**Background**

The upright radiant tubes of an ethylene cracking furnace slowly take up carbon from inside, and the carburized layer turns magnetic. Inspectors now read the wall by hand from scaffolding. We need a tube-climbing robot that goes up the outside of each tube during a cold shutdown and measures carburization. The buyer is an integrator, who fits each robot to one furnace and its reporting system. About 12 robots are needed a year.

**Goals**

- Climb tubes of 10 m at 3 m/min or faster, carrying the sensors and 1 kg of 6 mm recovery line.
- Take a reading in each quarter of the circumference every 10 mm, tied to height, and show a magnetic inner layer 2 mm deep.
- Work for 2.5 h of climbing without attention, at 24 V nominal.
- Stop by itself below the roof and at the floor, and stay in place when power fails.
- If stalled, come down by the recovery line with a pull of no more than 350 N.

**Constraints**

- Tubes are 80 mm outside with a 6.4 mm wall. Service has left them between 77 and 84 mm. Welds stand 2 mm proud. Healthy tube isn't magnetic.
- Tubes stand in rows with 45 mm clear between neighbours. Both sides of a row can be reached.
- For other sites, tubes of 65 to 100 mm must need new parts only around the sensors.
- Fitting to a tube is by hand, without tools.
- Ready to climb, at most 500 mm high, 400 mm deep and 250 mm wide; at most 8 kg without the line.
- The surroundings are dry, with loose dust and scale.
- It must bear a 400 N haul on the line, a 200 N hand leaning on any grip, and a 210 N upward knock on its structure.

**Design reasoning**

**What the tube asks of the grip**

At about 7 kg plus 1 kg of line, the robot weighs 8 × 9.81 = 78 N. With rolling drag I allow 105 N for climbing. A wheel mounting a 2 mm weld adds about 100 N for a moment, so 207 N is the peak. Both are estimates to be tested.

Magnetic wheels would be simplest, but healthy tube isn't magnetic. The robot has to pinch. On dusty tube I assume friction of 0.5, so 207 N needs at least 414 N of normal force on the driven tyres.

**Two halves that meet through the row**

A single hinged housing would have to swing its 88 mm width through a 45 mm gap. Two halves avoid that. A drive body stands on one side of the row, a clamp frame on the other, and two 5 mm side bars join them through the gaps. Each bar is cranked 16 mm outward, so its inner face lies 63 mm from the tube's axis.

The bars are stainless 304, laser-cut and bent. Aluminium 6061-T6 would be lighter, but would crack at the 6.5 mm inside radius of the crank.

Power could come up a cable. Ten metres at about 100 g/m is another kilogram, and it can snag on neighbouring tubes. A 375 g lithium pack rides along instead.

**Spool wheels that centre themselves**

Each wheel carries two rubber crowns 47 mm apart, which meet the tube at 34° each side. They centre the robot and raise the normal force: 400 N of clamping gives 400 / cos 34° = 480 N on the four driven tyres. That grips with 240 N on dusty tube and about 340 N on dry tube.

Driving the clamp frame's wheels too would add grip, but would take a drive across a joint that is opened by hand on every tube. Those wheels roll free. The lower one carries the height encoder, because an undriven wheel doesn't slip under drive.

**A drive that holds, and a clutch that lets go**

Climbing takes 105 N × 27.5 mm = 2.9 N m, and the weld peak 5.7 N m. A 30 W motor with a 7:1 planetary stage and a 28:1 worm gives 72 mN m × 196 × 0.9 × 0.34 = 4.3 N m rated, and 6.7 N m at the current limit. At 20 rpm that is 3.5 m/min.

Spur gears would waste less, but would leave a brake alone to hold the robot. The worm's lead angle is 4.1°, so it locks itself, and a spring-applied brake stops creep. A toothed belt drives the upper axle at 1:1.

A locked worm would also block recovery. The worm wheel therefore sits between two 15° cones pressed with 1000 N: 2 × 0.1 × 1000 N × 9.4 mm / sin 15° is about 7 N m. Hanging asks only 2 N m.

At slip the worm is pushed along its axis with 7 N m / 14 mm = 500 N. An angular-contact bearing takes this on a screwed cap, so it goes in and out from below. The clamping presses each axle's two 688 bearings with 100 N apiece, back into the side plates, and the worm lifts the lower axle with up to 500 N.

**Clamping without fighting the springs**

Each clamp arm has two springs of 3.65 N/mm, compressed from 85.9 to 56.7 mm: 107 N each, which is 200 N at the wheel. Hooking the frame on against 400 N would be unsafe. One cam lever per arm draws its wheel 14 mm off the tube first. The springs then push 310 N; at the cam's 9 mm arm and a hand 75 mm out that is 37 N, or about 45 N with friction.

The frame's cross rod hooks up into slots in the side bars, which open downward and lie 12.5 mm apart. A long screw spindle would adjust without steps, but takes many turns on every tube. Slots give the coarse size, and four knurled trim screws with 6 mm each way cover the step between. They are turned until 4 mm shows under the rod stops.

Lock collars then screw out into seats in the bars. Their 8.2 mm noses are wider than the 6.3 mm slots, and enter only over a rod that is home.

**Reading the wall**

Four shoes on the diagonals each carry a Hall element and a ring magnet behind a 0.6 mm alumina tile, which fixes the stand-off. Two light springs press each shoe with about 3 N, and 13° ramps lift it over welds. Travel of −6 to +7 mm suits tubes of 76 to 85 mm.

The shoes sit in an octagonal collar with two gates. In a row the gates come off with their thumb screws and are fitted from behind.

**Making twelve a year**

Nothing at this volume carries casting or injection tooling. Side plates, rails and arms are 5 mm 6061, laser-cut, with bearing seats and pivot holes machined in one set-up. Most cross members are milled, pins and axles turned. Covers are 2 mm 5052 sheet. Shoes and battery tray are sintered PA12, which gives pockets and slanted lead holes without a mould. Tyres are the exception: 96 a year justify a simple two-part rubber mould.

Bought parts include the gearmotor, worm set, belt, bearings, pack, toggle latches, infrared ranger and switches.

**Leads, dust and access**

The sensor leads run under the collar, through a clip that keeps them off the upper wheel, to plugs on a recessed deck. The height encoder has its own plug on the far side. A partition and dust plate close the electronics bay toward the tube. The partition is also the motor bridge's heat sink.

The gear unit is built first. It goes onto the near side plate with the cross members and the controller board, then come belt, far plate, panels, battery, its cover and collar. The clamp frame is built separately. The battery comes out behind four latches without tools. A new belt or driven tyre means taking off the far side plate, which is workshop work; I accept that for a stiff, narrow body.

**Check against the brief**

- Speed: 3.5 m/min at 24 V by calculation; on a nearly empty battery, to be tested.
- Climb with 1 kg of line: to be tested. Dusty grip of 240 N against 207 N is the thin margin. While a driven wheel mounts a weld, about 140 N is left for the 105 N climb.
- Readings: four quarters met, with a shoe in each; 10 mm spacing needs 5.8 readings a second, and the 2 mm layer should give about 1.9 mT. Both are to be tested, as is the encoder's height over 10 m. The shoes ride 0.43 m above the foot; the buyer must say how the tube below is read.
- 2.5 h at 24 V: missed. Climbing takes about 1.1 A for the motor and 0.3 A for brake and electronics, so 3.5 Ah / 1.4 A = 2.5 h, with no reserve. A fall catch that brings the robot to 8 kg raises the climb to 115 N and the current to 1.5 A, which leaves 2.3 h.
- Stopping at both ends: a ranger looks up and a bump switch sits in the foot; to be tested.
- Holding without power: provided by worm and brake; to be tested.
- Recovery pull: about 190 N, and 300 N at a weld; to be tested.
- Tubes of 77 to 84 mm: met from tube to tube, as 84 mm shifts the clamp wheels by 4 mm / cos 34° = 4.8 mm, of 6.4 mm trim. Along one tube the rod stops let them follow only 3.6 mm of narrowing; if the buyer's tubes narrow more, stops and springs need more travel.
- Gap of 45 mm: met. The widest feature between tubes, a collar thumb screw, reaches 79.5 mm from the axis; a neighbour swollen to 84 mm starts at 83 mm.
- Tubes of 65 to 100 mm: provided for with another collar; to be tested at 65 mm, where the belt barely clears a 2 mm weld. Below 63 mm the gear case would need larger driven tyres.
- Fitting without tools: levers, trim screws and thumb screws turn by hand; whether fingers give the lock collars their 0.8 N m on a 16 mm knurl is to be tested.
- Size: met at 448 × 336 × 214 mm of 500 × 400 × 250 mm, levers shut.
- Mass: about 7 kg before the fall catch and larger battery, to be weighed with both.
- Dust: the gear case is sealed and the bay closed but for two small vents; to be tested.
- 400 N haul: met; the bottom plate sees about 62 MPa of the 193 MPa at which it yields, and its front screws 144 N each, of some 700 N even in A2-50.
- 200 N hand: the cross rod holds, at 200 N × 33.8 mm / 12.3 mm³ = 550 MPa, perhaps doubled at its sharp step, which is why it is hardened (420 then yields at about 1350 MPa); the bars' slots and the lock collars are to be tested. The cam levers miss it: 200 N sideways at 75 mm twists the draw rod's 3.8 mm neck with 1400 MPa, so that rod's 8 mm shank must be keyed into the arm's trunnion.
- 210 N knock: carried by the lock collars, to be tested.

Besides the cam levers, three weak spots remain. Nothing steers the robot round the tube; its drift over 10 m has to be measured, and if it brings the robot near a neighbouring tube, the axles need a tilt adjustment. The line recovers but doesn't arrest a fall, so the floor below must be kept clear. That isn't enough under a 10 m tube, and the need is missed: before release the robot must get a catch that stops a fall on dusty tube and still lets the line haul it down, and a larger battery to carry the catch for 2.5 h. For the catch, it has to be worked out what trips it, how it bites on dust and passes 2 mm welds, and how the line opens it with the 50 N that a weld leaves of the 350 N. The battery needs 1.5 A × 2.5 h = 3.8 Ah and a reserve on top; today's pack fills its bay, so the drive body has to be laid out anew around a larger one. At 8 kg the weld peak also rises to 217 N, against 240 N of dusty grip. With both it must keep within the size limits and the 8 kg, all to be tested; the model below has neither yet. And the clamp springs reach 1110 MPa of an allowed 1135 at the arms' inner stop; samples held there must show no set, or the wire must be stronger.

design.py (build123d, millimetres) builds the pieces and their assembly, and ends with product, the parts list, where each made piece names the folder of its shop programs. Its other words: bodies: what moves as one, the first standing still; joins: how the copies of a body hold; joints: a tree, each at 0 in the pose drawn; stops: copies that meet at the end of a range; loops: pins that close a linkage; couples: gears, screws, belts and cables; followers: pushed along until they touch; springs: their two ends; cables: drawn only; order: each copy with the way it comes from, and how far; show: about six seconds of the product at work; stands: false if it is held, hung or bolted down; mounted: what a wall, door or bench holds; yearly: how many are made in a year; spec: the ratings, loads, sizes and flows of such a product; drives: what moves each axis; tools: tool points with their payload. Part 1 of 4:

FILE: design.py
"""A robot that climbs the radiant tubes of a cracking furnace and measures their carburization."""

import math

from build123d import *


# ---------------------------------------------------------------- threads
PITCH = {2: 0.4, 2.5: 0.45, 3: 0.5, 4: 0.7, 5: 0.8, 6: 1}
CLEAR = {2.5: 2.9, 3: 3.4, 4: 4.5, 5: 5.5, 6: 6.6}
KEY_SIZE = {2.5: 1.5, 3: 2, 4: 2.5, 5: 3, 6: 4}
LEAD_IN, TIGHT, END_FLOAT = 0.3, 0.02, 0.2
RELIEF, CENTRE_D = 1.2, 2.5  # at the end of an M5 thread; the mouth of a centre hole
DOWEL_D, DOWEL_L, DOWEL_PROUD = 4, 10, 3

# ---------------------------------------------------------------- tube and wheels
TUBE_D, TUBE_WALL, TUBE_L = 80, 6.4, 530
WHEEL_X, AXLE_Z, WHEELBASE = 60, 96, 282.5
TYRE_D, TYRE_W, RIM_D, BOND = 57, 6, 45, 0.05  # under its 120 N each tyre sinks 1.25, and is drawn so far into the tube
TYRE_Y = 23.5  # the two crowns of a wheel straddle the tube at 34 degrees each side
DISC_IN, DISC_OUT, FLANGE_D = TYRE_Y - TYRE_W / 2, 28, 49
RING_HOLES, RING_PCD, RING_HOLE_D = 12, 37, 4
HUB_D, HUB_OUT = 16, 35
AXLE_D, AXLE_PLAY, JOURNAL_D, AXLE_SHOULDER, AXLE_END = 10, 0.03, 8, 38, 43.5
KEY_W, KEY_L, KEY_AT, KEY_SEAT, KEY_TOP = 3, 63, -1.5, 1.8, 6.4  # DIN 6885 A 3 x 3
CLIP_GROOVE_D, CLIP_GROOVE_W = 8, 1.05  # DIN 6799 8
B688, B608, B707, B6801 = (8, 10.6, 16, 5), (8, 12.5, 22, 7), (7, 10.8, 19, 6), (12, 14.9, 21, 5)  # bore, inner ring, outside, width

# ---------------------------------------------------------------- drive body: x from its front edge, z from the lower axle
PLATE_T, INSIDE, SKIN_T = 5, 39, 2
OUTSIDE = INSIDE + PLATE_T
DEPTH, BOTTOM, TOP = 80, -38, 316
BOTTOM_DEPTH, TOP_DEPTH, BACK_LOW, BACK_HIGH, TOP_R = 48, 60, 11, 256, 10
EAR_R, EAR_LIP_D, EAR_SEAT = 11, 13.5, 4 + END_FLOAT / 2
FRONT_BAR_T, FRONT_BAR_H, FRONT_BAR_Z, FRONT_PITCH = 10, 22, 239, 12
MOUNT_Z = 31
BULKHEAD_X, BULKHEAD_Z, WALL_T, BULKHEAD_SCREWS = 33, 248, 6, (256, 286)
WINDOW, WINDOW_Y, WINDOW_Z, TIE_HOLE = (18, 14, 4), 11, (271, 295), (-14, 301)
PARTITION_X, PARTITION_Z, PARTITION_SCREWS = 36, 90, (99, 186)
PARTITION_POCKET, POCKET_Z, POCKET_DEPTH = (40, 80, 8), 178, 4
DUST_TOP, DUST_SCREW = 98, (20, 94)
DECK_X, DECK_Z, DECK_T, DECK_SCREW_X, DECK_DOWEL_X = 39, 240, 8, 57, 46
SOCKET_X, SOCKET_Y, START_AT, COAX_AT = 63, (-21, -7, 7, 21), (72, 13.5), (56, -26)
FLOOR_X, FLOOR_Z, FLOOR_T, FLOOR_SCREW, FLOOR_DOWEL_X = 44, 26, 12, (58, 34), 49
SWITCH_X, FUSE_Y, JACK_Y = 57, -2, -20
STOP_AT, STOP_HEAD, STOP_DEPTH = (56, 58), 24, 26  # on the outside of the far side plate
GROMMET_D, GROMMET_BORE = 5, 3.1
MOTOR_WAY, BRAKE_WAY, ENCODER_WAY, HEIGHT_WAY, BUMP_WAY, GUARD_WAY = (-33, 60), (-28, 72), (-7, 228), (26, 229), (49, 13), (30, -3)  # where leads pass the walls
STOP_D, FUSE_D, JACK_D, SOCKET_D, START_D, BUMP_D = 16, 12, 8, 5, 6, 5  # panel threads
BOTTOM_T, BOTTOM_SCREW_X = 4, (6, 42)
ROPE_X, ROPE_PITCH, ROPE_HOLE_D, ROPE_MOUTH_D = 16, 20, 8, 10
FOOT_AT, FOOT_D, FOOT_L, FOOT_PITCH, FOOT_BORE, FOOT_RECESS = (14, 30), 18, 25, 12, 6, 11
BUMP_L, BUMP_HEAD, BUMP_PLUNGER, BUMP_PROUD, PLUG_L = 18, (7, 2), 4, 2, 20  # the plunger stands 2 out of the foot, and its stroke is 2.8
ANTENNA_AT, HEIGHT_SOCKET_AT = (56, 295), (23, 229)
PANEL_W, PANEL_SCREW_Y, SEAM = 2 * INSIDE - 0.4, 28, 0.3
LAMP_PANEL_Z, COVER_Z, TOP_PANEL_Z = 24, 80, 215
LAMP_SCREW_Z, LAMP_Z, LAMP_Y, LAMP_D, LAMP_STEP = (30, 74), 46.5, (-27, -12, 8, 19, 30), 3.2, 2
LATCH_Z, LATCH_SCREW_X, LUG_W, LUG_OUT = (86, 200), (44, 73), 8, 4
VENT_Z, VENT_D = 203, 2.5
SHELF, SHELF_SCREW_Y, RANGER_X = (17, 49, 7), 12, 9
RANGER, RANGER_H, RANGER_L, RANGER_PITCH, RANGER_PLUG = (13, 29.5, 13.5), 21.6, 44.5, 37, (12.4, 10.1, 6.3)  # Sharp GP2Y0A02YK0F
BAR_Z, BAR_SCREW_X, CLINCH_D = 138, (21, 49), 8.7
PAD_L, PAD_H, PAD_T, PAD_BEVEL = 70, 42, 8, 3

# ---------------------------------------------------------------- worm drive: 7:1 planetary gearhead, 28:1 worm set, 1:1 belt
MODULE, WHEEL_TEETH, WORM_D, PRESSURE, BACKLASH, PLANET_RATIO = 1, 28, 14, 20, 0.12, 7
PULLEY_W, TEETH_W = 14.5, 11  # 20-5M-09: over the flanges, and between them
WORM_X, WORM_Y = (MODULE * WHEEL_TEETH + WORM_D) / 2, -PULLEY_W / 2
LEAD = math.pi * MODULE  # a lead angle of 4.1 degrees: the worm locks itself
FACE_W, WHEEL_D = 10, 30.6
WORM_L, WORM_HUB_D, WORM_HUB_TOP, WORM_SHAFT_D, WORM_PIN, WORM_PIN_Z = 16, 14, 17, 8, (3, 14), 13
WORM_FOOT, WORM_COLLAR, WORM_COLLAR_D, WORM_TOP, WORM_SET_Z = -17, 28, 14, 45, 39.5
WORM_SPACER_D, WORM_JOURNAL = 10.5, (6.99, 0.3)  # the journal slides in its bearing, and its shoulder stands 0.3 clear of it
CASE_FRONT, CASE_NOSE, CASE_BACK, CASE_LOW, CASE_W, CASE_BEVEL = -16.7, 7, 41.5, -27, 24, 9  # the nose clears a tube of 63; one of 60 takes driven tyres 2 larger
CHAMBER_D, CHAMBER_DEPTH, SEAL = 31.2, 17, (16, 22, 3)
FOOT_CAP_D, FOOT_CAP_T, FOOT_CAP_PITCH, FOOT_CAP_RECESS = 23, 3, 28, (15, 1)
LID_T, LID_SPIGOT, LID_SCREW, LID_STEP = 2, 3, (-3, 21), (18, 26, 6)
CASE_SCREW, MOUNT_EDGE, MOUNT_BORE_D, MOUNT_DOWEL_X, ACCESS_D = (16, 6), 7, 18, 36, 4
MOTOR_D, MOTOR_FLANGE, MOTOR_FLANGE_T, MOTOR_PITCH, MOTOR_SHAFT_D, MOTOR_SHAFT_L = 26, 29, 4, 23, 6, 19
GEARHEAD_L, MOTOR_L, BRAKE_L, ENCODER_L = 28, 62, 20, 10
BELT_PITCH, BELT_W, BELT_BACK, BELT_SINK, PULLEY_TEETH, JOCKEY_TEETH = 5, 9, 1.5, 0.57, 20, 14  # HTD 5M
BELT_Y = DISC_IN - PULLEY_W / 2
JOCKEY_AT = (25, 46)  # takes up a 670-5M belt, from 0.7 short to 1.3 long
SLOT_X, SLOT_Z, SLIDE_SCREW_X = (22, 50), (13, 25), 34
SLIDE_T, SLIDE_W, SLIDE_BOSS_D = 9, 10.6, 10

# ---------------------------------------------------------------- slip clutch in the worm wheel: 1000 N on two greased cones (0.1) hold 7 N m
CONE_D, CONE_ANGLE, CONE_GAP = 20, 15, 1
CLUTCH_HUB, CLUTCH_PITCH, CLUTCH_THREAD_L, CLUTCH_NUT = (22, 30), 0.75, 7, (18, 4)  # nut KM 0
DISC_SPRING, DISC_SPRING_H, DISC_SPRINGS = (20, 10.2, 0.9), 1.05, 3  # DIN 2093, each 1.45 high when free
CLUTCH_NUT_AT = CLUTCH_HUB[1] + DISC_SPRINGS * DISC_SPRING_H

# ---------------------------------------------------------------- electrics
BOARD, BOARD_T, BOARD_Z, BOARD_PITCH, SPACER_L = (66, 110), 1.6, 148, (52, 76), 4
BOARD_X = PARTITION_X + WALL_T + SPACER_L
TOP_PLUGS = {"ranger": -26.5, "start": -18.5, "sensors": -3.5, "encoder": 13, "height": 26}  # y of each socket on the board's upper edge
LOW_PLUGS = {"motor": -23, "power": -8, "lamps": 8, "bump": 21}
RADIO_AT = (4, 168)  # y and z of the radio module's coaxial socket
DRIVER_AT, THERMAL_PAD = (-22, 124), (20, 20, 4.5)  # y and z of the motor bridge; the pad under it is squeezed to 4
LAMP_BOARD, LAMP_BOARD_Z, LAMP_PLUG_Z = (70, 38), 60, 70
BATTERY, BATTERY_X, BATTERY_Z = (72, 130, 19), 57, 147.5
PACK_PLUG, PLUG_NOSE, POLE_PITCH, POCKET_W = (21, 5.2, 10.2), 7, 5, 48  # an XT30 pair as mated, and the pocket that it lies in
RIBBON, RIBBON_Y = (10, 45, 0.3), 26
TRAY_WALL, TRAY_H, TRAY_PLAY, TRAY_PAD_D, TRAY_SINK, TRAY_WINDOW = 1.6, 14, 0.3, 9, 1.2, (32, 96)
STANDOFF_D, PILLAR_L, PILLAR_STUD = 4.2, 6, 6
TRAY_PAD = BATTERY_X - BOARD_X - BOARD_T - PILLAR_L
DIODE, DIODE_AT = (5.5, 10), (57, -20, 43)
FOAM = (40, 100, 3)  # the cover squeezes it to 2

# ---------------------------------------------------------------- side bars: x from the drive body's front edge
BAR_H, BAR_T, BAR_ROOT, BAR_TIP, BAR_ROOT_R, BAR_TIP_R = 30, 5, 62, -204, 6, 13
CRANK_X, CRANK, CRANK_ANGLE, CRANK_R = 4, 16, 30, 6.5
BAR_Y = OUTSIDE + PAD_T - BAR_T
BAR_HOLE_X, BAR_HOLE_D, BAR_PIN_PITCH, BAR_PIN_D = -68, 12, 21.5, 4
COMB_PITCH, COMB_SLOTS, COMB_W, COMB_ANGLE, COMB_R = 12.5, range(-2, 4), 6.3, 28, 2  # for tubes of 60 to 105; those up to 160 take longer and wider bars

# ---------------------------------------------------------------- clamp frame: x from its back, y up from its middle
FRAME_X, FRAME_Z, RAIL_IN = -151, 236, 35
RAIL_OUT = RAIL_IN + PLATE_T
RAIL_END, RAIL_END_W, RAIL_W, RAIL_STEP, RAIL_SLANT = 167, 24, 38, 119, 102
LOBE_W, LOBE_H, LOBE_R, LOBE_ROOT_R = 73, 44, 15, 8
END_WEB, END_H, END_LEG, END_SINK, END_HOLE_D, END_HOLE_PITCH = 8, 18.5, 9, 1.5, 11, 30
END_SCREW_X, END_SCREW_Y = (4.5, 19.5), (4.5, 16)
CROSS_BAR, CROSS_BAR_X, CROSS_PITCH, CROSS_HOLE = (18, 22), (9, 63), 15, (30, 4)
TIE_X, TIE_Y, TIE_D = 31, (110, 27, -63, -93), 8
BACK_END, BACK_SCREW_Y, BACK_NOTCH, BACK_NOTCH_PITCH = 122, (19, 114), (12, 8), 34
ROD_AT, ROD_D, ROD_PLAY, ROD_END, ROD_THREAD = (46, 2), 6, 0.02, 97, 5
BOSS_D, BOSS_T, BOSS_PILOT_D, BOSS_PILOT, BOSS_PCD, BOSS_BEVEL = 28, 8, 12, 4, 18, 1.5
KNOB_D, KNOB_H, KNOB_BEVEL = 14, 10, 2.5
SLEEVE_D, SLEEVE_BORE, SLEEVE_FLANGE, SLEEVE_AT = 7, 5.1, (10, 2.5), BAR_Y + CRANK + BAR_T + END_FLOAT
BOSS_HUB, LOCK_THREAD, LOCK_PITCH, LOCK_THREAD_L = 7, 10, 1, 7.5
LOCK_D, LOCK_L, LOCK_NOSE, LOCK_SEAT, DRAG_AT = 16, 12, (8.2, 2), (8.6, 2.5), -9.5  # the nose is wider than the comb's slots
LOCK_TRAVEL = BAR_Y + CRANK - LOCK_L - RAIL_OUT - BOSS_T
PIVOT_AT, PIVOT_D, CAP_D, CAP_T, CAP_PCD = (53, 27), 8, 20, 3, 13
CAP_RECESS = (8.5, 0.5)  # room for a pin that is long by its tolerance
BUSH_BORE, BUSH_D, BUSH_FLANGE_D, BUSH_FLANGE = 8.06, 10, 14, 0.8  # the bore closes by 0.02 when pressed in, and runs on a standard 8 mm pin
ARM_L, ARM_W, ARM_IN, HAMMER_AT, THROAT_AT = 130, 20, 29, (115, 31), 92
ARM_OUT = ARM_IN + PLATE_T
ARM_ANGLE = math.degrees(math.asin((-WHEEL_X - FRAME_X - PIVOT_AT[0]) / ARM_L))
ARM_RANGE, HOOK_SWING = (-7.2, 2), -6.5  # 20 of spring travel at the wheel, which the trim screws shift by 6.4 each way
RUNG, RUNG_X, RUNG_PITCH, CARRIER_PITCH = (8, 18), (31, 96), 10, 22
DRUM_D, SPOOL_BORE, AXLE_PILOT = 30, 19, 1
SPIGOT_D, SPIGOT_L = 24, 8
TRUNNION_AT, TRUNNION_D, TRUNNION_STUB_D, TRUNNION_BODY, TRUNNION_FLAT = (11, 138), 16, 13, 19.5, 2.5
BARREL_D, BARREL, BARREL_FRONT, BARREL_BACK = 24, 23, 6, 2  # the middle of the frame's trunnion
SPRING_Y, CUP_D, GUIDE_D, STEM_D, NUT_D, NUT_T = 11.5, 13, 8, 6, 13, 6
TRIM, TRIM_D, TRIM_PITCH, TRIM_L, TRIM_HEAD = 6, 16, 1, 17, (22, 4)  # 6 each way spans one step of the comb
SEAT_FLANGE, SEAT_TUBE, SEAT_SPIGOT_D = (12.6, 1), (8.5, 13), 8
FRAME_CUP, ARM_CUP = BARREL_BACK + TRIM, 2  # how far a spring's seat lies beyond the trunnion's axis
STEM_HOLE_D = STEM_D + 0.1
SPRING_D, SPRING_WIRE, SPRING_COILS, SPRING_FREE = 12.5, 1.7, 18.5, 85.9  # 3.65 N/mm: 200 N at each wheel; 1110 MPa by Wahl at the stop, of 1135
CAM_BASE, CAM_LEAD, CAM_RUN, CAM_NOSE_R, CAM_OPEN, CAM_HEEL = 4, 9, 97, 3, 132, 3  # an involute of 9 a radian over 97 degrees, then a flat past dead centre
LEVER_L, LEVER_W, LEVER_T, LEVER_ANGLE, LEVER_ROOT, FORK_GAP, FORK_FLOOR = 75, 14, (8, 5), 100, (-8, 11), 6.2, 3.6
EYE_PIN_D, EYE_W, EYE_FLAT, EYE_END, LEVER_STOP_R, WAVE_WASHER = 3, 4.8, 4, 2.8, 12, (7, 3.2, 0.5)  # DIN 137 M3
CARRIER_X, CARRIER_W, CARRIER_T, HEAD_X, HEAD, HEAD_PITCH = (24, 114), 32, 3, 107.5, (11, 24, 12), 17
POLES, POLE_L, RING_W = 52, 2, 10
RING_D = POLES * POLE_L / math.pi


def hammer(swing):
    """Where the spring pin of the upper arm lies in the frame, with the arm swung toward the tube."""
    a = math.radians(ARM_ANGLE + swing)
    t, n = HAMMER_AT
    return Vector(PIVOT_AT[0] + t * math.sin(a) - n * math.cos(a), PIVOT_AT[1] + t * math.cos(a) + n * math.sin(a))


def strut_travel(swing):
    return (hammer(swing) - Vector(TRUNNION_AT)).length - STRUT.length


STRUT = hammer(0) - Vector(TRUNNION_AT)
STRUT_ANGLE = math.degrees(math.atan2(STRUT.Y, STRUT.X))
STRUT_RANGE = [round(strut_travel(a), 2) for a in ARM_RANGE]
SPRING_L = round(STRUT.length + FRAME_CUP + ARM_CUP, 2)
GUIDE_L = SPRING_L - SEAT_TUBE[1] + STRUT_RANGE[0]
NUT_AT = SPRING_L + TRIM_HEAD[1] + STRUT_RANGE[1]
EYE_AT = NUT_AT + CAM_BASE + END_FLOAT

# ---------------------------------------------------------------- sensor collar
BRACKET_T = 6
BRACKET = [(12, 287, 2), (35, 287, 2), (35, 308, 4), (22, 327, 8), (22, 347, 2), (0, 347, 2), (0, 327, 4), (12, 309, 8)]
BRACKET_FOOT, BRACKET_FOOT_PITCH, BRACKET_HEAD, BRACKET_HEAD_PITCH, BRACKET_HOLE = (25, 299.5), (8, 11), (11.5, 338.5), (10, 10), (14.5, 320, 7)
COLLAR_AF, COLLAR_WALL, COLLAR_Z, COLLAR_H = 154, 7, 444, 22  # for tubes of 76 to 85; other tubes take other collars
BRIDGE_W, BRIDGE_H, UPRIGHT_T, UPRIGHT_W, COLLAR_SCREW = 20, 19, 6, 56, (17, 12)
PIN_R = (COLLAR_AF - COLLAR_WALL) / 2
HINGE_D, HINGE_PLAY, HINGE_THREAD, LUG_H, KNUCKLE_GAP, KNUCKLE_PLAY, TONGUE_LEAD = 4, 0.03, 6.5, 5, 0.2, 0.1, 1
PIN_KNOB_D, PIN_KNOB_H, TIE_SLOT = 12, 9, (8, 7, 2.2)
CLIP, CLIP_X, CLIP_PITCH, LANES, LANE_DEPTH, LEAD_D = (8, 40, 6), -4, 32, (-10, -3.5, 3.5, 10), 3.5, 3
SENSOR_Z, SENSOR_RANGE = 455, (-6, 7)  # the rear holders stand at -3.8 on a tube of 76, and at 4.6 on one of 85
BLOCK_W, BLOCK_OUT, BLOCK_IN, BLOCK_LOW, BLOCK_HIGH, BLOCK_GROOVE = 29, 15, 10, 7, 10, 2
KEEPER_PITCH, KEEPER_T = 39, 6
PLUNGER_D, PLUNGER_L, PLUNGER_NOSE_D, PLUNGER_NOSE, PLUNGER_FLAT, STOP_PIN_X = 5, 38.5, 4, 6.5, 1.5, 7
SEAT_D, SEAT_X, SEAT_Y, FORK_SEAT = 6.5, -2.5, 9, 2.5
LIGHT_D, LIGHT_WIRE, LIGHT_COILS, LIGHT_FREE = 6, 0.4, 9, 28  # the two of a holder press it on the tube with 3 N
FORK_R, FORK_W, FORK_H, FORK_DEPTH, FORK_BACK, FORK_ROOF, FORK_NOTCH = 60, 40, 34, 16, 7, 2.5, (9, 7)
SHOE_W, SHOE_H, SHOE_FRONT, SHOE_BACK, SHOE_PIN_D = 28, 26, 8.5, 3, 3
SHOE_RAMP, TOE_W, TOE_T = (2.5, 11), 20, 2  # ramps of 13 degrees
WEAR_PLATE, HALL_ROOM, HALL_WINDOW = (26, 14, 0.6), 1.3, (16, 10.6)
HALL_BOARD, HALL_T, HALL_Y, LEAD_Y, LEAD_ANGLE = (19, 15), 0.8, 2, 9.3, 18
MAGNET = (15, 5, 3)  # a ring: outside, bore, height
HALL_DEPTH = WEAR_PLATE[2] + HALL_ROOM + HALL_T
SHOE_R, LEAD_R = TUBE_D / 2 + SHOE_FRONT, TUBE_D / 2 + HALL_DEPTH + LEAD_D / 2
LIGHT_L = COLLAR_AF / 2 + SEAT_X - FORK_R + FORK_SEAT

SIDES = (-1, 1)
UP, DOWN = (Align.CENTER, Align.CENTER, Align.MIN), (Align.CENTER, Align.CENTER, Align.MAX)
X, Y, Z = Vector(1, 0, 0), Vector(0, 1, 0), Vector(0, 0, 1)


# ================================================================ features
def grid(at, pitch):
    return [(at[0] + i * pitch[0] / 2, at[1] + j * pitch[1] / 2) for i in SIDES for j in SIDES]


def circle_of(pcd, count, at=(0, 0), start=0):
    turns = [math.radians(start + 360 * k / count) for k in range(count)]
    return [(at[0] + pcd / 2 * math.cos(a), at[1] + pcd / 2 * math.sin(a)) for a in turns]


def mouths(out, points):
    """Places for holes whose mouths look along out."""
    return Locations(*[Plane(Vector(p), z_dir=out).location for p in points])


def on_top(z, points):
    return mouths(Z, [(*p, z) for p in points])


def underneath(z, points):
    return mouths(-Z, [(*p, z) for p in points])


def bore(d, depth):
    Cylinder(d / 2, depth, align=DOWN, mode=Mode.SUBTRACT)


def countersink(d):
    Cone(0, d / 2, d / 2, align=DOWN, mode=Mode.SUBTRACT)


def seat(d, depth):
    """A bore with a lead-in."""
    bore(d, depth)
    Cone(d / 2, d / 2 + LEAD_IN, LEAD_IN, align=DOWN, mode=Mode.SUBTRACT)


def reamed(d, depth):
    """A blind reamed hole over its flat-bottomed pilot."""
    seat(d, depth)
    bore(d - 0.2, depth + 0.6)


def tapped(d, depth):
    """A blind thread over its core hole."""
    bore(d, depth)
    bore(d - PITCH[d], depth + 3 * PITCH[d])


def sunk(d, depth):
    """A clearance hole for an ISO 10642 screw."""
    bore(CLEAR[d], depth)
    countersink(2.24 * d)


def centre_holes(reach):
    """In both ends of a shaft along z."""
    for side in SIDES:
        with mouths(Z * side, [Z * side * reach]):
            Cone(0, CENTRE_D / 2, CENTRE_D / 2 / math.tan(math.radians(30)), align=DOWN, mode=Mode.SUBTRACT)


def outline(points, plane=Plane.XY):
    """A polygon; a third number rounds that corner."""
    with BuildSketch(plane) as sketch:
        Polygon(*[p[:2] for p in points], align=None)
        for x, y, r in (p for p in points if len(p) == 3):
            fillet(sketch.vertices().sort_by_distance((x, y, 0))[0], r)
    return sketch.sketch


def half_section(*points):
    """The (r, z) section of a turned piece; a third number chamfers that corner."""
    corners = []
    for before, p, after in zip(points[-1:] + points[:-1], points, points[1:] + points[:1]):
        here = Vector(p[:2])
        ends = [here + (Vector(q[:2]) - here).normalized() * p[2] for q in (before, after)] if len(p) == 3 else [here]
        corners += [(v.X, v.Y) for v in ends]
    return outline(corners, Plane.XZ)


def tangents(circles):
    """The straight runs of a band round circles (x, y, r), anticlockwise; a negative r lies outside the band."""
    runs = []
    for (x0, y0, r0), (x1, y1, r1) in zip(circles, circles[1:] + circles[:1]):
        a = math.atan2(y1 - y0, x1 - x0) - math.acos((r0 - r1) / math.hypot(x1 - x0, y1 - y0))
        normal = Vector(math.cos(a), math.sin(a))
        runs.append((Vector(x0, y0) + normal * r0, Vector(x1, y1) + normal * r1))
    return runs


def wrapped(circles):
    runs = tangents(circles)
    with BuildSketch() as sketch:
        with BuildLine():
            for (a, b), (c, _) in zip(runs, runs[1:] + runs[:1]):
                Line(a, b)
                TangentArc(b, c, tangent=b - a)
        make_face()
    return sketch.sketch


def keyway(z0, z1):
    with Locations((0, 0, z0)):
        Box(KEY_TOP, KEY_W, z1 - z0, align=(Align.MIN, Align.CENTER, Align.MIN), mode=Mode.SUBTRACT)


def end_threads(reach, axis, points, d=3, depth=7):
    """Threads in both ends of a cross member that reaches so far each way along axis."""
    for side in SIDES:
        with mouths(axis * side, [Vector(p) + axis * side * reach for p in points]):
            tapped(d, depth)


def end_dowels(point):
    for side in SIDES:
        with mouths(Y * side, [Vector(point) + Y * side * INSIDE]):
            reamed(DOWEL_D, DOWEL_L - DOWEL_PROUD)


# ================================================================ drive body
MOUNT_MID = MOUNT_Z + FRONT_BAR_H / 2
BODY_SCREWS = [
    *[(FRONT_BAR_T / 2, z + s * FRONT_PITCH / 2) for z in (MOUNT_MID, FRONT_BAR_Z) for s in SIDES],
    *[(BULKHEAD_X + WALL_T / 2, z) for z in BULKHEAD_SCREWS],
    *[(PARTITION_X + WALL_T / 2, z) for z in PARTITION_SCREWS],
    (DECK_SCREW_X, DECK_Z + DECK_T / 2),
    FLOOR_SCREW,
]
BODY_DOWELS = [(FRONT_BAR_T / 2, MOUNT_MID), (DECK_DOWEL_X, DECK_Z + DECK_T / 2), (FLOOR_DOWEL_X, FLOOR_Z + FLOOR_T / 2)]
MOUNT_DOWEL = (MOUNT_DOWEL_X, MOUNT_MID)  # on the near side only: it clocks the motor mount, and so sets the worm's centre distance
AXLES = [(0, 0), (0, WHEELBASE)]
LATCH_SCREWS = [(x, z) for z in LATCH_Z for x in LATCH_SCREW_X]


def side_plate(far):
    with BuildPart() as plate:
        with BuildSketch() as sketch:
            add(outline([(0, BOTTOM), (BOTTOM_DEPTH, BOTTOM), (DEPTH, BACK_LOW), (DEPTH, BACK_HIGH), (TOP_DEPTH, TOP, TOP_R), (0, TOP)]))
            with Locations(*AXLES):
                Circle(EAR_R)
            with Locations(*[(DEPTH, z) for z in LATCH_Z]):
                Rectangle(2 * SKIN_T, LUG_W + 0.4, mode=Mode.SUBTRACT)
            if far:
                with Locations(*[(sum(SLOT_X) / 2, z) for z in SLOT_Z]):
                    SlotCenterToCenter(SLOT_X[1] - SLOT_X[0], CLEAR[5], mode=Mode.SUBTRACT)
        extrude(amount=PLATE_T)
        with on_top(PLATE_T, BODY_SCREWS):
            sunk(3, PLATE_T)
        with on_top(PLATE_T, LATCH_SCREWS + grid(BRACKET_FOOT, BRACKET_FOOT_PITCH)):
            bore(2.5, PLATE_T)
        with on_top(PLATE_T, [(x, BAR_Z) for x in BAR_SCREW_X]):
            bore(CLINCH_D, PLATE_T)
        with on_top(PLATE_T, [HEIGHT_SOCKET_AT if far else ANTENNA_AT]):
            bore(SOCKET_D, PLATE_T)
        if far:
            with on_top(PLATE_T, [STOP_AT]):
                bore(STOP_D, PLATE_T)
        with underneath(0, AXLES):  # seats of the 688 bearings, H7
            seat(B688[2], EAR_SEAT)
            bore(EAR_LIP_D, PLATE_T)
        with underneath(0, BODY_DOWELS + ([] if far else [MOUNT_DOWEL])):
            reamed(DOWEL_D, DOWEL_PROUD + 0.3)
        with mouths(-Y, [(x, BOTTOM, PLATE_T / 2) for x in BOTTOM_SCREW_X]):
            tapped(2.5, 7)
        if far:
            mirror(about=Plane.XY, mode=Mode.REPLACE)
    return plate.part


def make_near_side_plate():
    return side_plate(False)


def make_far_side_plate():
    return side_plate(True)


def make_front_bar():
    with BuildPart() as bar:
        Box(FRONT_BAR_T, 2 * INSIDE, FRONT_BAR_H)
        end_threads(INSIDE, Y, [(0, 0, s * FRONT_PITCH / 2) for s in SIDES])
    return bar.part


def make_motor_mount():
    """The lower cross member: the gear case hangs under it, the gearmotor stands on it, and the belt runs past its thin end."""
    worm = (WORM_X, WORM_Y)
    with BuildPart() as mount:
        extrude(outline([(0, -INSIDE), (CASE_BACK, -INSIDE), (CASE_BACK, MOUNT_EDGE, 3), (FRONT_BAR_T, MOUNT_EDGE, 3.5), (FRONT_BAR_T, INSIDE), (0, INSIDE)]), FRONT_BAR_H)
        with on_top(FRONT_BAR_H, [worm]):
            seat(MOUNT_BORE_D, FRONT_BAR_H)
        with underneath(0, [worm]):  # the upper worm bearing is the pilot between case and mount
            seat(B6801[2], WORM_COLLAR + B6801[3] + END_FLOAT - MOUNT_Z)
        with on_top(FRONT_BAR_H, grid(worm, (MOTOR_PITCH, MOTOR_PITCH))):
            tapped(3, 7)
        with on_top(FRONT_BAR_H, grid(worm, [2 * v for v in CASE_SCREW])):
            bore(CLEAR[3], FRONT_BAR_H)
            bore(6, 3.5)
        with mouths(-X, [(0, WORM_Y, WORM_SET_Z - MOUNT_Z)]):  # reaches the worm's set screw
            bore(ACCESS_D, WORM_X)
        end_threads(INSIDE, Y, [(FRONT_BAR_T / 2, 0, (FRONT_BAR_H + s * FRONT_PITCH) / 2) for s in SIDES])
        end_dowels((FRONT_BAR_T / 2, 0, FRONT_BAR_H / 2))
        with mouths(-Y, [(MOUNT_DOWEL_X, -INSIDE, FRONT_BAR_H / 2)]):
            reamed(DOWEL_D, DOWEL_L - DOWEL_PROUD)
    return mount.part


LID_SCREWS = [(LID_SCREW[0], s * LID_SCREW[1]) for s in SIDES]
FOOT_CAP_SCREWS = [(s * FOOT_CAP_PITCH / 2, 0) for s in SIDES]


def make_gear_case():
    """Closed and greased. The origin is the middle of the worm wheel"""
    side, face = CASE_W / 2, CASE_W / 2 - LID_T
    with BuildPart() as case:
        corners = [(CASE_FRONT, -CASE_NOSE), (CASE_FRONT + CASE_BEVEL, CASE_LOW), (CASE_BACK, CASE_LOW), (CASE_BACK, MOUNT_Z), (CASE_FRONT + CASE_BEVEL, MOUNT_Z), (CASE_FRONT, CASE_NOSE)]
        extrude(outline(corners, Plane.XZ), side, both=True)
        step = [(CASE_FRONT, CASE_LOW), (LID_STEP[0], CASE_LOW), LID_STEP, (CASE_FRONT, LID_STEP[1])]  # the lid lies flush, beside the pulley
        extrude(outline(step, Plane.XZ.offset(-side)), LID_T, mode=Mode.SUBTRACT)
        with mouths(Y, [(0, face, 0)]):
            seat(CHAMBER_D, CHAMBER_DEPTH)
            bore(HUB_D + 1, CASE_W)
        with mouths(-Y, [(0, -side, 0)]):
            seat(SEAL[1], SEAL[2])
        with mouths(Y, [(x, face, z) for x, z in LID_SCREWS]):
            tapped(2.5, 7)
        with on_top(MOUNT_Z, [(WORM_X, 0)]):
            seat(B6801[2], MOUNT_Z - WORM_COLLAR)
        with underneath(CASE_LOW, [(WORM_X, 0)]):  # H7 right through: the foot bearing goes in and out from below
            seat(B707[2], MOUNT_Z - CASE_LOW)
        with underneath(CASE_LOW, [(WORM_X + x, y) for x, y in FOOT_CAP_SCREWS]):
            tapped(3, 8)
        with on_top(MOUNT_Z, grid((WORM_X, 0), [2 * v for v in CASE_SCREW])):
            tapped(3, 7.5)
    return case.part


def make_gear_lid():
    with BuildPart() as lid:
        extrude(wrapped([(0, 0, -CASE_FRONT), (*LID_SCREWS[0], 4.5), (0, 0, -CASE_FRONT), (*LID_SCREWS[1], 4.5)]), LID_T)
        Cylinder(CHAMBER_D / 2 - 0.025, LID_SPIGOT, align=DOWN)
        chamfer(lid.edges().group_by(Axis.Z)[0], LEAD_IN)
        with on_top(LID_T, [(0, 0)]):
            seat(SEAL[1], SEAL[2])
            bore(HUB_D + 1, LID_T + LID_SPIGOT)
        with on_top(LID_T, LID_SCREWS):
            bore(CLEAR[2.5], LID_T)
    return lid.part


def make_foot_cap():
    """Closes the worm's bore. Its spigot carries the outer ring of the foot bearing, and with it the robot's weight"""
    spigot = WORM_FOOT - B707[3] - CASE_LOW
    with BuildPart() as cap:
        left, right = [(*p, 4.5) for p in FOOT_CAP_SCREWS]
        extrude(wrapped([left, (0, 0, FOOT_CAP_D / 2), right, (0, 0, FOOT_CAP_D / 2)]), FOOT_CAP_T, dir=-Z)
        Cylinder(B707[2] / 2 - 0.025, spigot, align=UP)
        chamfer(cap.edges().group_by(Axis.Z)[-1], LEAD_IN)
        with on_top(spigot, [(0, 0)]):
            bore(*FOOT_CAP_RECESS)
        with underneath(-FOOT_CAP_T, FOOT_CAP_SCREWS):
            sunk(3, FOOT_CAP_T)
    return cap.part


WORM_STEP, WORM_END = WORM_FOOT + WORM_JOURNAL[1], WORM_FOOT - B707[3]


def make_worm_shaft():
    """Drives the worm by a cross pin. Its neck is m5, its foot g6, and its upper end takes the gearhead's shaft"""
    foot, body, collar, neck = WORM_JOURNAL[0] / 2, (WORM_SHAFT_D - 0.02) / 2, WORM_COLLAR_D / 2, (B6801[0] + TIGHT / 2) / 2
    with BuildPart() as shaft:
        revolve(half_section((0, WORM_END), (foot, WORM_END, 0.5), (foot, WORM_STEP), (body, WORM_STEP + body - foot), (body, WORM_HUB_TOP), (collar, WORM_HUB_TOP),
                             (collar, WORM_COLLAR), (neck, WORM_COLLAR), (neck, WORM_TOP, 0.5), (0, WORM_TOP)), Axis.Z)
        with on_top(WORM_TOP, [(0, 0)]):
            reamed(MOTOR_SHAFT_D, 12)
        with mouths(X, [(neck, 0, WORM_SET_Z)]):
            bore(3, neck)
        with mouths(X, [(body, 0, WORM_PIN_Z)]):
            bore(WORM_PIN[0], WORM_SHAFT_D)
    return shaft.part


def make_worm_spacer():
    """Weight, climb and haul all push the worm down, with 500 N at most. It stands on this, and this on the foot bearing's inner ring"""
    return plain_tube(WORM_SPACER_D, WORM_SHAFT_D + 0.05, -WORM_L / 2 - WORM_FOOT)


def keyed_shaft(grooves):
    """Its journals are k5, and the bearings lie between its shoulders and the side plates' lips."""
    r = (AXLE_D - AXLE_PLAY) / 2
    end = [(r, AXLE_SHOULDER, LEAD_IN), (JOURNAL_D / 2, AXLE_SHOULDER), (JOURNAL_D / 2, AXLE_END, 0.5), (0, AXLE_END)]
    with BuildPart() as axle:
        revolve(half_section(*[(p[0], -p[1], *p[2:]) for p in end[::-1]], *end), Axis.Z)
        for side in grooves:
            with Locations((0, 0, side * (HUB_OUT + CLIP_GROOVE_W / 2))):
                Cylinder(AXLE_D, CLIP_GROOVE_W, mode=Mode.SUBTRACT)
                Cylinder(CLIP_GROOVE_D / 2, CLIP_GROOVE_W)
        with BuildSketch(Plane.YZ.offset(AXLE_D / 2 - KEY_SEAT)):
            with Locations((0, KEY_AT)):
                SlotOverall(KEY_L, KEY_W, rotation=90)
        extrude(amount=KEY_W, mode=Mode.SUBTRACT)
        centre_holes(AXLE_END)
    return axle.part


def make_drive_axle():
    return keyed_shaft(SIDES)


def make_clutch_axle():
    """The lower axle. Its near end is threaded for the clutch's nut"""
    return keyed_shaft([-1])


def cone_radius(z):
    """So far from the middle of the worm wheel."""
    return CONE_D / 2 - (FACE_W / 2 - z) * math.tan(math.radians(CONE_ANGLE))


def make_clutch_cone():
    """Keyed to the axle, on which it slides; its sleeve runs in the case's seal. The origin is the middle of the worm wheel"""
    tip, face = CONE_GAP / 2, FACE_W / 2
    with BuildPart() as cone:
        revolve(half_section((0, tip), (cone_radius(tip), tip, LEAD_IN), (CONE_D / 2, face), (HUB_D / 2, face), (HUB_D / 2, BELT_Y, 0.5), (0, BELT_Y)), Axis.Z)
        with on_top(BELT_Y, [(0, 0)]):
            seat(AXLE_D, BELT_Y)
        keyway(0, BELT_Y)
    return cone.part


def driven_disc(hub_d, hub_out):
    rim, face, hub = (RIM_D - BOND) / 2, DISC_OUT - DISC_IN, hub_out - DISC_IN
    with BuildPart() as disc:
        revolve(half_section((0, 0), (rim, 0, 0.5), (rim, TYRE_W), (FLANGE_D / 2, TYRE_W), (FLANGE_D / 2, face, LEAD_IN), (hub_d / 2, face), (hub_d / 2, hub, LEAD_IN), (0, hub)), Axis.Z)
        with underneath(0, [(0, 0)]):
            seat(AXLE_D, hub)
        with on_top(face, circle_of(RING_PCD, RING_HOLES)):
            bore(RING_HOLE_D, face)
        keyway(0, hub)
    return disc.part


def make_wheel_disc():
    return driven_disc(HUB_D, HUB_OUT)


def make_clutch_disc():
    """The disc springs bear on its short hub, and it on the near cone."""
    return driven_disc(*CLUTCH_HUB)


def make_tyre():
    """Bonded to the disc's rim."""
    crown = (TYRE_D - TYRE_W) / 2
    with BuildPart() as tyre:
        with BuildSketch(Plane.XZ):
            with BuildLine():
                Polyline((crown, TYRE_W / 2), (RIM_D / 2, TYRE_W / 2), (RIM_D / 2, -TYRE_W / 2), (crown, -TYRE_W / 2))
                ThreePointArc((crown, -TYRE_W / 2), (TYRE_D / 2, 0), (crown, TYRE_W / 2))
            make_face()
        revolve(axis=Axis.Z)
    return tyre.part


def make_axle_sleeve():
    """Stands on the upper axle where the lower one has the clutch, and passes over the key"""
    length = 2 * BELT_Y - END_FLOAT
    with BuildPart() as sleeve:
        revolve(half_section((0, 0), (HUB_D / 2, 0, 0.5), (HUB_D / 2, length, 0.5), (0, length)), Axis.Z)
        with on_top(length, [(0, 0)]):
            seat(AXLE_D, length)
        keyway(0, length)
    return sleeve.part


SLIDE_SCREWS = [(SLIDE_SCREW_X - JOCKEY_AT[0], z - JOCKEY_AT[1]) for z in SLOT_Z]


def make_tensioner_slide():
    """Clamped through the two slots of the far side plate. The origin is under the jockey pulley"""
    reach = INSIDE - BELT_Y - TEETH_W / 2
    with BuildPart() as slide:
        extrude(wrapped([(x, y, SLIDE_W / 2) for x, y in [(0, 0), *SLIDE_SCREWS]]), SLIDE_T)
        Cylinder(SLIDE_BOSS_D / 2, reach, align=UP)
        with on_top(reach, [(0, 0)]):
            tapped(5, 10)
        with on_top(SLIDE_T, SLIDE_SCREWS):
            bore(5, SLIDE_T)
    return slide.part


def make_bulkhead():
    height = TOP - BULKHEAD_Z
    with BuildPart() as wall:
        with BuildSketch():
            Rectangle(2 * INSIDE, height, align=(Align.CENTER, Align.MIN))
            with Locations(*[(WINDOW_Y, z - BULKHEAD_Z) for z in WINDOW_Z]):
                RectangleRounded(*WINDOW, mode=Mode.SUBTRACT)
        extrude(amount=WALL_T)
        with on_top(WALL_T, [(TIE_HOLE[0], TIE_HOLE[1] - BULKHEAD_Z)]):
            bore(4, WALL_T)
        end_threads(INSIDE, X, [(0, z - BULKHEAD_Z, WALL_T / 2) for z in BULKHEAD_SCREWS])
    return wall.part


BOARD_POSTS = grid((0, BOARD_Z), BOARD_PITCH)
DUST_SCREWS = [(s * DUST_SCREW[0], DUST_SCREW[1]) for s in SIDES]


def make_partition():
    """With the dust plate, it closes the bay of the electrics toward the tube. It is the motor bridge's heat sink."""
    with BuildPart() as wall:
        with Locations((0, PARTITION_Z)):
            Box(2 * INSIDE, DECK_Z - PARTITION_Z, WALL_T, align=(Align.CENTER, Align.MIN, Align.MIN))
        with BuildSketch(Plane.XY.offset(WALL_T)):
            with Locations((0, POCKET_Z)):
                RectangleRounded(*PARTITION_POCKET)
        extrude(amount=-POCKET_DEPTH, mode=Mode.SUBTRACT)
        for d, points in ((STANDOFF_D, BOARD_POSTS), (2.5, DUST_SCREWS), (GROMMET_D, [ENCODER_WAY, HEIGHT_WAY])):
            with on_top(WALL_T, points):
                bore(d, WALL_T)
        end_threads(INSIDE, X, [(0, z, WALL_T / 2) for z in PARTITION_SCREWS])
    return wall.part


def make_dust_plate():
    """Runs from the partition down to the bottom plate, and keeps fingers at the fuse and the charging socket out of the belt and the wheel."""
    with BuildPart() as plate:
        with Locations((0, BOTTOM + SEAM)):
            Box(PANEL_W, DUST_TOP - BOTTOM - SEAM, SKIN_T, align=(Align.CENTER, Align.MIN, Align.MIN))
        with on_top(SKIN_T, DUST_SCREWS):
            bore(CLEAR[2.5], SKIN_T)
        with on_top(SKIN_T, [MOTOR_WAY, BRAKE_WAY, GUARD_WAY]):
            bore(GROMMET_D, SKIN_T)
    return plate.part


def make_deck():
    width = DEPTH - SKIN_T - DECK_X
    with BuildPart() as deck:
        Box(width, 2 * INSIDE, DECK_T, align=(Align.MIN, Align.CENTER, Align.MIN))
        with on_top(DECK_T, [(SOCKET_X - DECK_X, y) for y in SOCKET_Y]):
            bore(SOCKET_D, DECK_T)
        with on_top(DECK_T, [(START_AT[0] - DECK_X, START_AT[1])]):
            bore(START_D, DECK_T)
        with on_top(DECK_T, [(COAX_AT[0] - DECK_X, COAX_AT[1])]):  # for the antenna's lead
            bore(GROMMET_D, DECK_T)
        with mouths(X, [(width, s * PANEL_SCREW_Y, DECK_T / 2) for s in SIDES]):
            tapped(2.5, 7)
        end_threads(INSIDE, Y, [(DECK_SCREW_X - DECK_X, 0, DECK_T / 2)])
        end_dowels((DECK_DOWEL_X - DECK_X, 0, DECK_T / 2))
    return deck.part


def make_switch_plate():
    """Its fuse and charging socket face down, out of the dust."""
    width = DEPTH - SKIN_T - FLOOR_X
    with BuildPart() as plate:
        Box(width, 2 * INSIDE, FLOOR_T, align=(Align.MIN, Align.CENTER, Align.MIN))
        for y, d in ((FUSE_Y, FUSE_D), (JACK_Y, JACK_D)):
            with on_top(FLOOR_T, [(SWITCH_X - FLOOR_X, y)]):
                bore(d, FLOOR_T)
        with on_top(FLOOR_T, [(BUMP_WAY[0] - FLOOR_X, BUMP_WAY[1])]):
            bore(GROMMET_D, FLOOR_T)
        with mouths(X, [(width, s * PANEL_SCREW_Y, LAMP_SCREW_Z[0] - FLOOR_Z) for s in SIDES]):
            tapped(2.5, 7)
        end_threads(INSIDE, Y, [(FLOOR_SCREW[0] - FLOOR_X, 0, FLOOR_SCREW[1] - FLOOR_Z)])
        end_dowels((FLOOR_DOWEL_X - FLOOR_X, 0, FLOOR_T / 2))
    return plate.part


BOTTOM_SCREWS = [(x, s * (INSIDE + PLATE_T / 2)) for s in SIDES for x in BOTTOM_SCREW_X]
FOOT_SCREWS = circle_of(FOOT_PITCH, 2, FOOT_AT)


def make_bottom_plate():
    """The recovery line is tied through its two holes, so that a haul on it passes by the clamp frame's hook."""
    ropes = [(ROPE_X, s * ROPE_PITCH / 2) for s in SIDES]
    with BuildPart() as plate:
        with BuildSketch():
            RectangleRounded(BOTTOM_DEPTH, 2 * OUTSIDE, 1, align=(Align.MIN, Align.CENTER))
        extrude(amount=BOTTOM_T)
        with on_top(BOTTOM_T, BOTTOM_SCREWS + FOOT_SCREWS):
            bore(CLEAR[2.5], BOTTOM_T)
        with on_top(BOTTOM_T, [FOOT_AT]):
            bore(GROMMET_D, BOTTOM_T)
        for face in (on_top(BOTTOM_T, ropes), underneath(0, ropes)):
            with face:
                bore(ROPE_HOLE_D, BOTTOM_T)
                countersink(ROPE_MOUTH_D)
    return plate.part


BUMP_SEAT = BUMP_HEAD[1] + BUMP_PLUNGER - BUMP_PROUD


def make_foot():
    """Reaches below the recovery line's knot. The bump switch lies inside it, and its sole takes the landing before the switch's stroke ends"""
    with BuildPart() as foot:
        revolve(half_section((0, 0), (FOOT_D / 2, 0, 1.5), (FOOT_D / 2, FOOT_L), (0, FOOT_L)), Axis.Z)
        with underneath(0, [(0, 0)]):
            bore(BUMP_D, FOOT_L)
            bore(FOOT_RECESS, BUMP_SEAT)
        with on_top(FOOT_L, [(0, 0)]):
            bore(FOOT_BORE, FOOT_L / 2)
        with on_top(FOOT_L, circle_of(FOOT_PITCH, 2)):
            tapped(2.5, 7)
    return foot.part


def make_lamp_panel():
    half, height = PANEL_W / 2, COVER_Z - LAMP_PANEL_Z
    with BuildPart() as panel:
        extrude(outline([(-half, 0), (0, 0), (0, LAMP_STEP), (half, LAMP_STEP), (half, height), (-half, height)]), SKIN_T)
        with on_top(SKIN_T, [(s * PANEL_SCREW_Y, z - LAMP_PANEL_Z) for s in SIDES for z in LAMP_SCREW_Z]):
            bore(CLEAR[2.5], SKIN_T)
        with on_top(SKIN_T, [(y, LAMP_Z - LAMP_PANEL_Z) for y in LAMP_Y]):
            bore(LAMP_D, SKIN_T)
    return panel.part


def make_battery_cover():
    """Its four lugs lie in notches of the side plates, where the toggle latches take them."""
    with BuildPart() as cover:
        with BuildSketch():
            with Locations((0, SEAM)):
                Rectangle(PANEL_W, TOP_PANEL_Z - COVER_Z - 2 * SEAM, align=(Align.CENTER, Align.MIN))
            with Locations(*[(0, z - COVER_Z) for z in LATCH_Z]):
                RectangleRounded(2 * (OUTSIDE + LUG_OUT), LUG_W, 1.5)
        extrude(amount=SKIN_T)
        with on_top(SKIN_T, [(s * PANEL_SCREW_Y, VENT_Z - COVER_Z) for s in SIDES]):
            bore(VENT_D, SKIN_T)
    return cover.part


def make_battery_pad():
    with BuildPart() as pad:
        with BuildSketch():
            RectangleRounded(FOAM[0], FOAM[1], 5)
        extrude(amount=FOAM[2])
    return pad.part

def make_top_panel():
    with BuildPart() as panel:
        Box(PANEL_W, BACK_HIGH - TOP_PANEL_Z, SKIN_T, align=(Align.CENTER, Align.MIN, Align.MIN))
        with on_top(SKIN_T, [(s * PANEL_SCREW_Y, DECK_Z + DECK_T / 2 - TOP_PANEL_Z) for s in SIDES]):
            bore(CLEAR[2.5], SKIN_T)
        with on_top(SKIN_T, [(s * SHELF_SCREW_Y, SHELF[2] / 2) for s in SIDES]):
            bore(CLEAR[2.5], SKIN_T)
        with BuildSketch():  # the ranger's socket fills it
            with Locations((0, SHELF[2] + RANGER_PLUG[2] / 2)):
                Rectangle(RANGER_PLUG[1] + 0.8, RANGER_PLUG[2] + 0.8)
        extrude(amount=SKIN_T, mode=Mode.SUBTRACT)
    return panel.part


def make_ranger_shelf():
    with BuildPart() as shelf:
        Box(*SHELF, align=(Align.MIN, Align.CENTER, Align.MIN))
        with on_top(SHELF[2], [(RANGER_X, s * RANGER_PITCH / 2) for s in SIDES]):
            bore(3, SHELF[2])
        with mouths(-X, [(0, s * SHELF_SCREW_Y, SHELF[2] / 2) for s in SIDES]):
            tapped(2.5, 7)
    return shelf.part


TRAY_PADS = grid((0, BOARD_Z - BATTERY_Z), BOARD_PITCH)
PLUG_IN_TRAY = (0, -BATTERY[1] / 2 - 2 * TRAY_PLAY - PACK_PLUG[1] / 2)


def make_battery_tray():
    """Goes in through the cover's opening, onto four pillars over the controller board. The pack's plug and its socket lie in the pocket under the pack's end"""
    room, pocket = [v + 2 * TRAY_PLAY for v in BATTERY[:2]], (POCKET_W, PACK_PLUG[1] + 2 * TRAY_PLAY)
    with BuildPart() as tray:
        with BuildSketch(Plane.XY.offset(-TRAY_WALL)):
            RectangleRounded(room[0] + 2 * TRAY_WALL, room[1] + 2 * TRAY_WALL, 3 + TRAY_WALL)
            with Locations(PLUG_IN_TRAY):
                RectangleRounded(pocket[0] + 2 * TRAY_WALL, pocket[1] + 2 * TRAY_WALL, TRAY_WALL)
        extrude(amount=TRAY_WALL + TRAY_H)
        with BuildSketch():
            RectangleRounded(*room, 3)
            with Locations(PLUG_IN_TRAY):
                Rectangle(*pocket)
            with Locations((-pocket[0] / 2, PLUG_IN_TRAY[1])):  # way for the socket's leads
                Rectangle((pocket[0] - PACK_PLUG[0]) / 2 - 2, pocket[1], align=(Align.MIN, Align.MAX))
        extrude(amount=TRAY_H, mode=Mode.SUBTRACT)
        with Locations(*[(s * (PACK_PLUG[0] / 2 + TRAY_PLAY + TRAY_WALL / 2), PLUG_IN_TRAY[1] - pocket[1] / 2) for s in SIDES]):  # ribs at the pair's ends
            Box(TRAY_WALL, 2 * TRAY_WALL, TRAY_H, align=UP)
        with Locations((*PLUG_IN_TRAY, TRAY_H)):  # the pair slides under this roof, and the pack shuts it in
            Box(PACK_PLUG[0], pocket[1], TRAY_H - PACK_PLUG[2] - TRAY_PLAY, align=DOWN)
        with Locations(*TRAY_PADS):
            Cylinder(TRAY_PAD_D / 2, TRAY_PAD, align=DOWN)
        with on_top(0, TRAY_PADS):  # the heads lie clear of the pack
            bore(2.24 * 3, TRAY_SINK)
        with on_top(-TRAY_SINK, TRAY_PADS):
            sunk(3, TRAY_PAD)
        Box(*TRAY_WINDOW, TRAY_WALL, align=DOWN, mode=Mode.SUBTRACT)
        with Locations((RIBBON_Y, room[1] / 2, 2)):  # way for the pull ribbon
            Box(RIBBON[0] + 2, 4 * TRAY_WALL, TRAY_H, align=UP, mode=Mode.SUBTRACT)
    return tray.part


def circuit_board(size, thickness, holes=(), hole_d=3.2):
    with BuildPart() as board:
        with BuildSketch():
            RectangleRounded(*size, 1.5)
            if holes:
                with Locations(*holes):
                    Circle(hole_d / 2, mode=Mode.SUBTRACT)
        extrude(amount=thickness)
    return board.part


BOARD_HOLES = grid((0, 0), BOARD_PITCH)
LAMP_HOLES = [(s * PANEL_SCREW_Y, LAMP_SCREW_Z[1] - LAMP_BOARD_Z) for s in SIDES]


def make_controller_board():
    return circuit_board(BOARD, BOARD_T, BOARD_HOLES)


def make_lamp_board():
    return circuit_board(LAMP_BOARD, BOARD_T, LAMP_HOLES, 2.7)


def make_hall_board():
    return circuit_board(HALL_BOARD, HALL_T)


# ================================================================ side bars
def make_bar_pad():
    with BuildPart() as pad:
        Box(PAD_L, PAD_H, PAD_T, align=(Align.MIN, Align.CENTER, Align.MIN))
        chamfer(pad.edges().group_by(Axis.Z)[-1].sort_by(Axis.X)[1:], PAD_BEVEL)
        half, end = BAR_H / 2 + 0.2, BAR_ROOT + 0.4
        extrude(outline([(0, -half), (end, -half, BAR_ROOT_R), (end, half, BAR_ROOT_R), (0, half)], Plane.XY.offset(PAD_T - BAR_T)), BAR_T, mode=Mode.SUBTRACT)
        with on_top(PAD_T, [(x, 0) for x in BAR_SCREW_X]):
            bore(CLEAR[6], PAD_T)
    return pad.part


ROD_IN_BAR = (FRAME_X + ROD_AT[0] - WHEEL_X, FRAME_Z + ROD_AT[1] - AXLE_Z - BAR_Z)
ROD_SEATS = [(ROD_IN_BAR[0] + k * COMB_PITCH, ROD_IN_BAR[1]) for k in COMB_SLOTS]
COMB_WAY = Vector(math.sin(math.radians(COMB_ANGLE)), -math.cos(math.radians(COMB_ANGLE)))


def bar_outline(stretch=0):
    """The bar from the side; stretch is what the crank takes up of the flat blank."""
    half, tip = BAR_H / 2, BAR_TIP - stretch
    with BuildSketch() as sketch:
        add(outline([(tip, -half, BAR_TIP_R), (BAR_ROOT, -half, BAR_ROOT_R), (BAR_ROOT, half, BAR_ROOT_R), (tip, half, BAR_TIP_R)]))
        with Locations((BAR_HOLE_X - stretch, 0)):
            Circle(BAR_HOLE_D / 2, mode=Mode.SUBTRACT)
            with GridLocations(2 * BAR_PIN_PITCH, 0, 2, 1):
                Circle(BAR_PIN_D / 2, mode=Mode.SUBTRACT)
        for x, y in ROD_SEATS:  # the springs draw the cross rod up into the slot's blind end
            end = Vector(x - stretch, y) + COMB_WAY * (COMB_W - ROD_D) / 2
            SlotCenterPoint(end + COMB_WAY * BAR_H / 2, end, COMB_W, mode=Mode.SUBTRACT)
        fillet(sketch.vertices().group_by(Axis.Y)[0].sort_by(Axis.X)[1:-1], COMB_R)  # the teeth's tips lead the rod in
    return sketch.sketch


def side_bar(far):
    run, miter = CRANK / math.tan(math.radians(CRANK_ANGLE)), BAR_T * math.tan(math.radians(CRANK_ANGLE / 2))
    plan = [(BAR_ROOT, 0), (BAR_ROOT, BAR_T), (CRANK_X + miter, BAR_T, CRANK_R), (CRANK_X - run + miter, CRANK + BAR_T, CRANK_R + BAR_T),
            (BAR_TIP, CRANK + BAR_T), (BAR_TIP, CRANK), (CRANK_X - run, CRANK, CRANK_R), (CRANK_X, 0, CRANK_R + BAR_T)]
    with BuildPart() as bar:
        extrude(outline(plan, Plane.XZ), BAR_H, both=True)
        extrude(bar_outline(), CRANK + BAR_T, mode=Mode.INTERSECT)
        with on_top(BAR_T, [(x, 0) for x in BAR_SCREW_X]):
            sunk(6, BAR_T)
        with underneath(CRANK, ROD_SEATS):  # for the lock collar's nose
            bore(*LOCK_SEAT)
        if far:
            mirror(about=Plane.XY, mode=Mode.REPLACE)
    return bar.part


def make_near_side_bar():
    return side_bar(False)


def make_far_side_bar():
    return side_bar(True)


# ================================================================ clamp frame
PIVOTS = [(PIVOT_AT[0], s * PIVOT_AT[1]) for s in SIDES]
RAIL_SCREWS = [
    *[(x, s * (RAIL_END - y)) for s in SIDES for x in END_SCREW_X for y in END_SCREW_Y],
    *[(x, s * CROSS_PITCH / 2) for x in CROSS_BAR_X for s in SIDES],
    *[(TIE_X, y) for y in TIE_Y],
]
CAP_SCREWS = [p for pivot in PIVOTS for p in circle_of(CAP_PCD, 4, pivot)]
BOSS_SCREWS = circle_of(BOSS_PCD, 4, ROD_AT, 45)


def rail(far):
    mid = CROSS_BAR[1] / 2
    corners = [(0, -RAIL_END), (RAIL_END_W, -RAIL_END), (RAIL_END_W, -RAIL_STEP), (RAIL_W, -RAIL_SLANT), (RAIL_W, -LOBE_H, LOBE_ROOT_R), (LOBE_W, -LOBE_H, LOBE_R),
               (LOBE_W, LOBE_H, LOBE_R), (RAIL_W, LOBE_H, LOBE_ROOT_R), (RAIL_W, RAIL_STEP), (RAIL_END_W, RAIL_STEP, 2), (RAIL_END_W, RAIL_END), (0, RAIL_END)]
    with BuildPart() as plate:
        with BuildSketch():
            add(outline(corners))
            with Locations(*[(0, s * (mid + BACK_END) / 2) for s in SIDES]):  # the back plates lie flush
                Rectangle(2 * SKIN_T, BACK_END - mid, mode=Mode.SUBTRACT)
        extrude(amount=PLATE_T)
        with on_top(PLATE_T, RAIL_SCREWS):
            sunk(3, PLATE_T)
        with on_top(PLATE_T, CAP_SCREWS + BOSS_SCREWS):
            bore(2.5, PLATE_T)
        with underneath(0, PIVOTS):
            seat(PIVOT_D, PLATE_T)
        with underneath(0, [(TRUNNION_AT[0], s * TRUNNION_AT[1]) for s in SIDES]):
            seat(TRUNNION_STUB_D, PLATE_T)
        with on_top(PLATE_T, [ROD_AT]):
            seat(BOSS_PILOT_D, PLATE_T)
        with mouths(-X, [(SKIN_T, s * y, PLATE_T / 2) for s in SIDES for y in BACK_SCREW_Y]):
            tapped(2.5, 7)
        if far:
            mirror(about=Plane.XY, mode=Mode.REPLACE)
    return plate.part


def make_near_rail():
    return rail(False)


def make_far_rail():
    return rail(True)
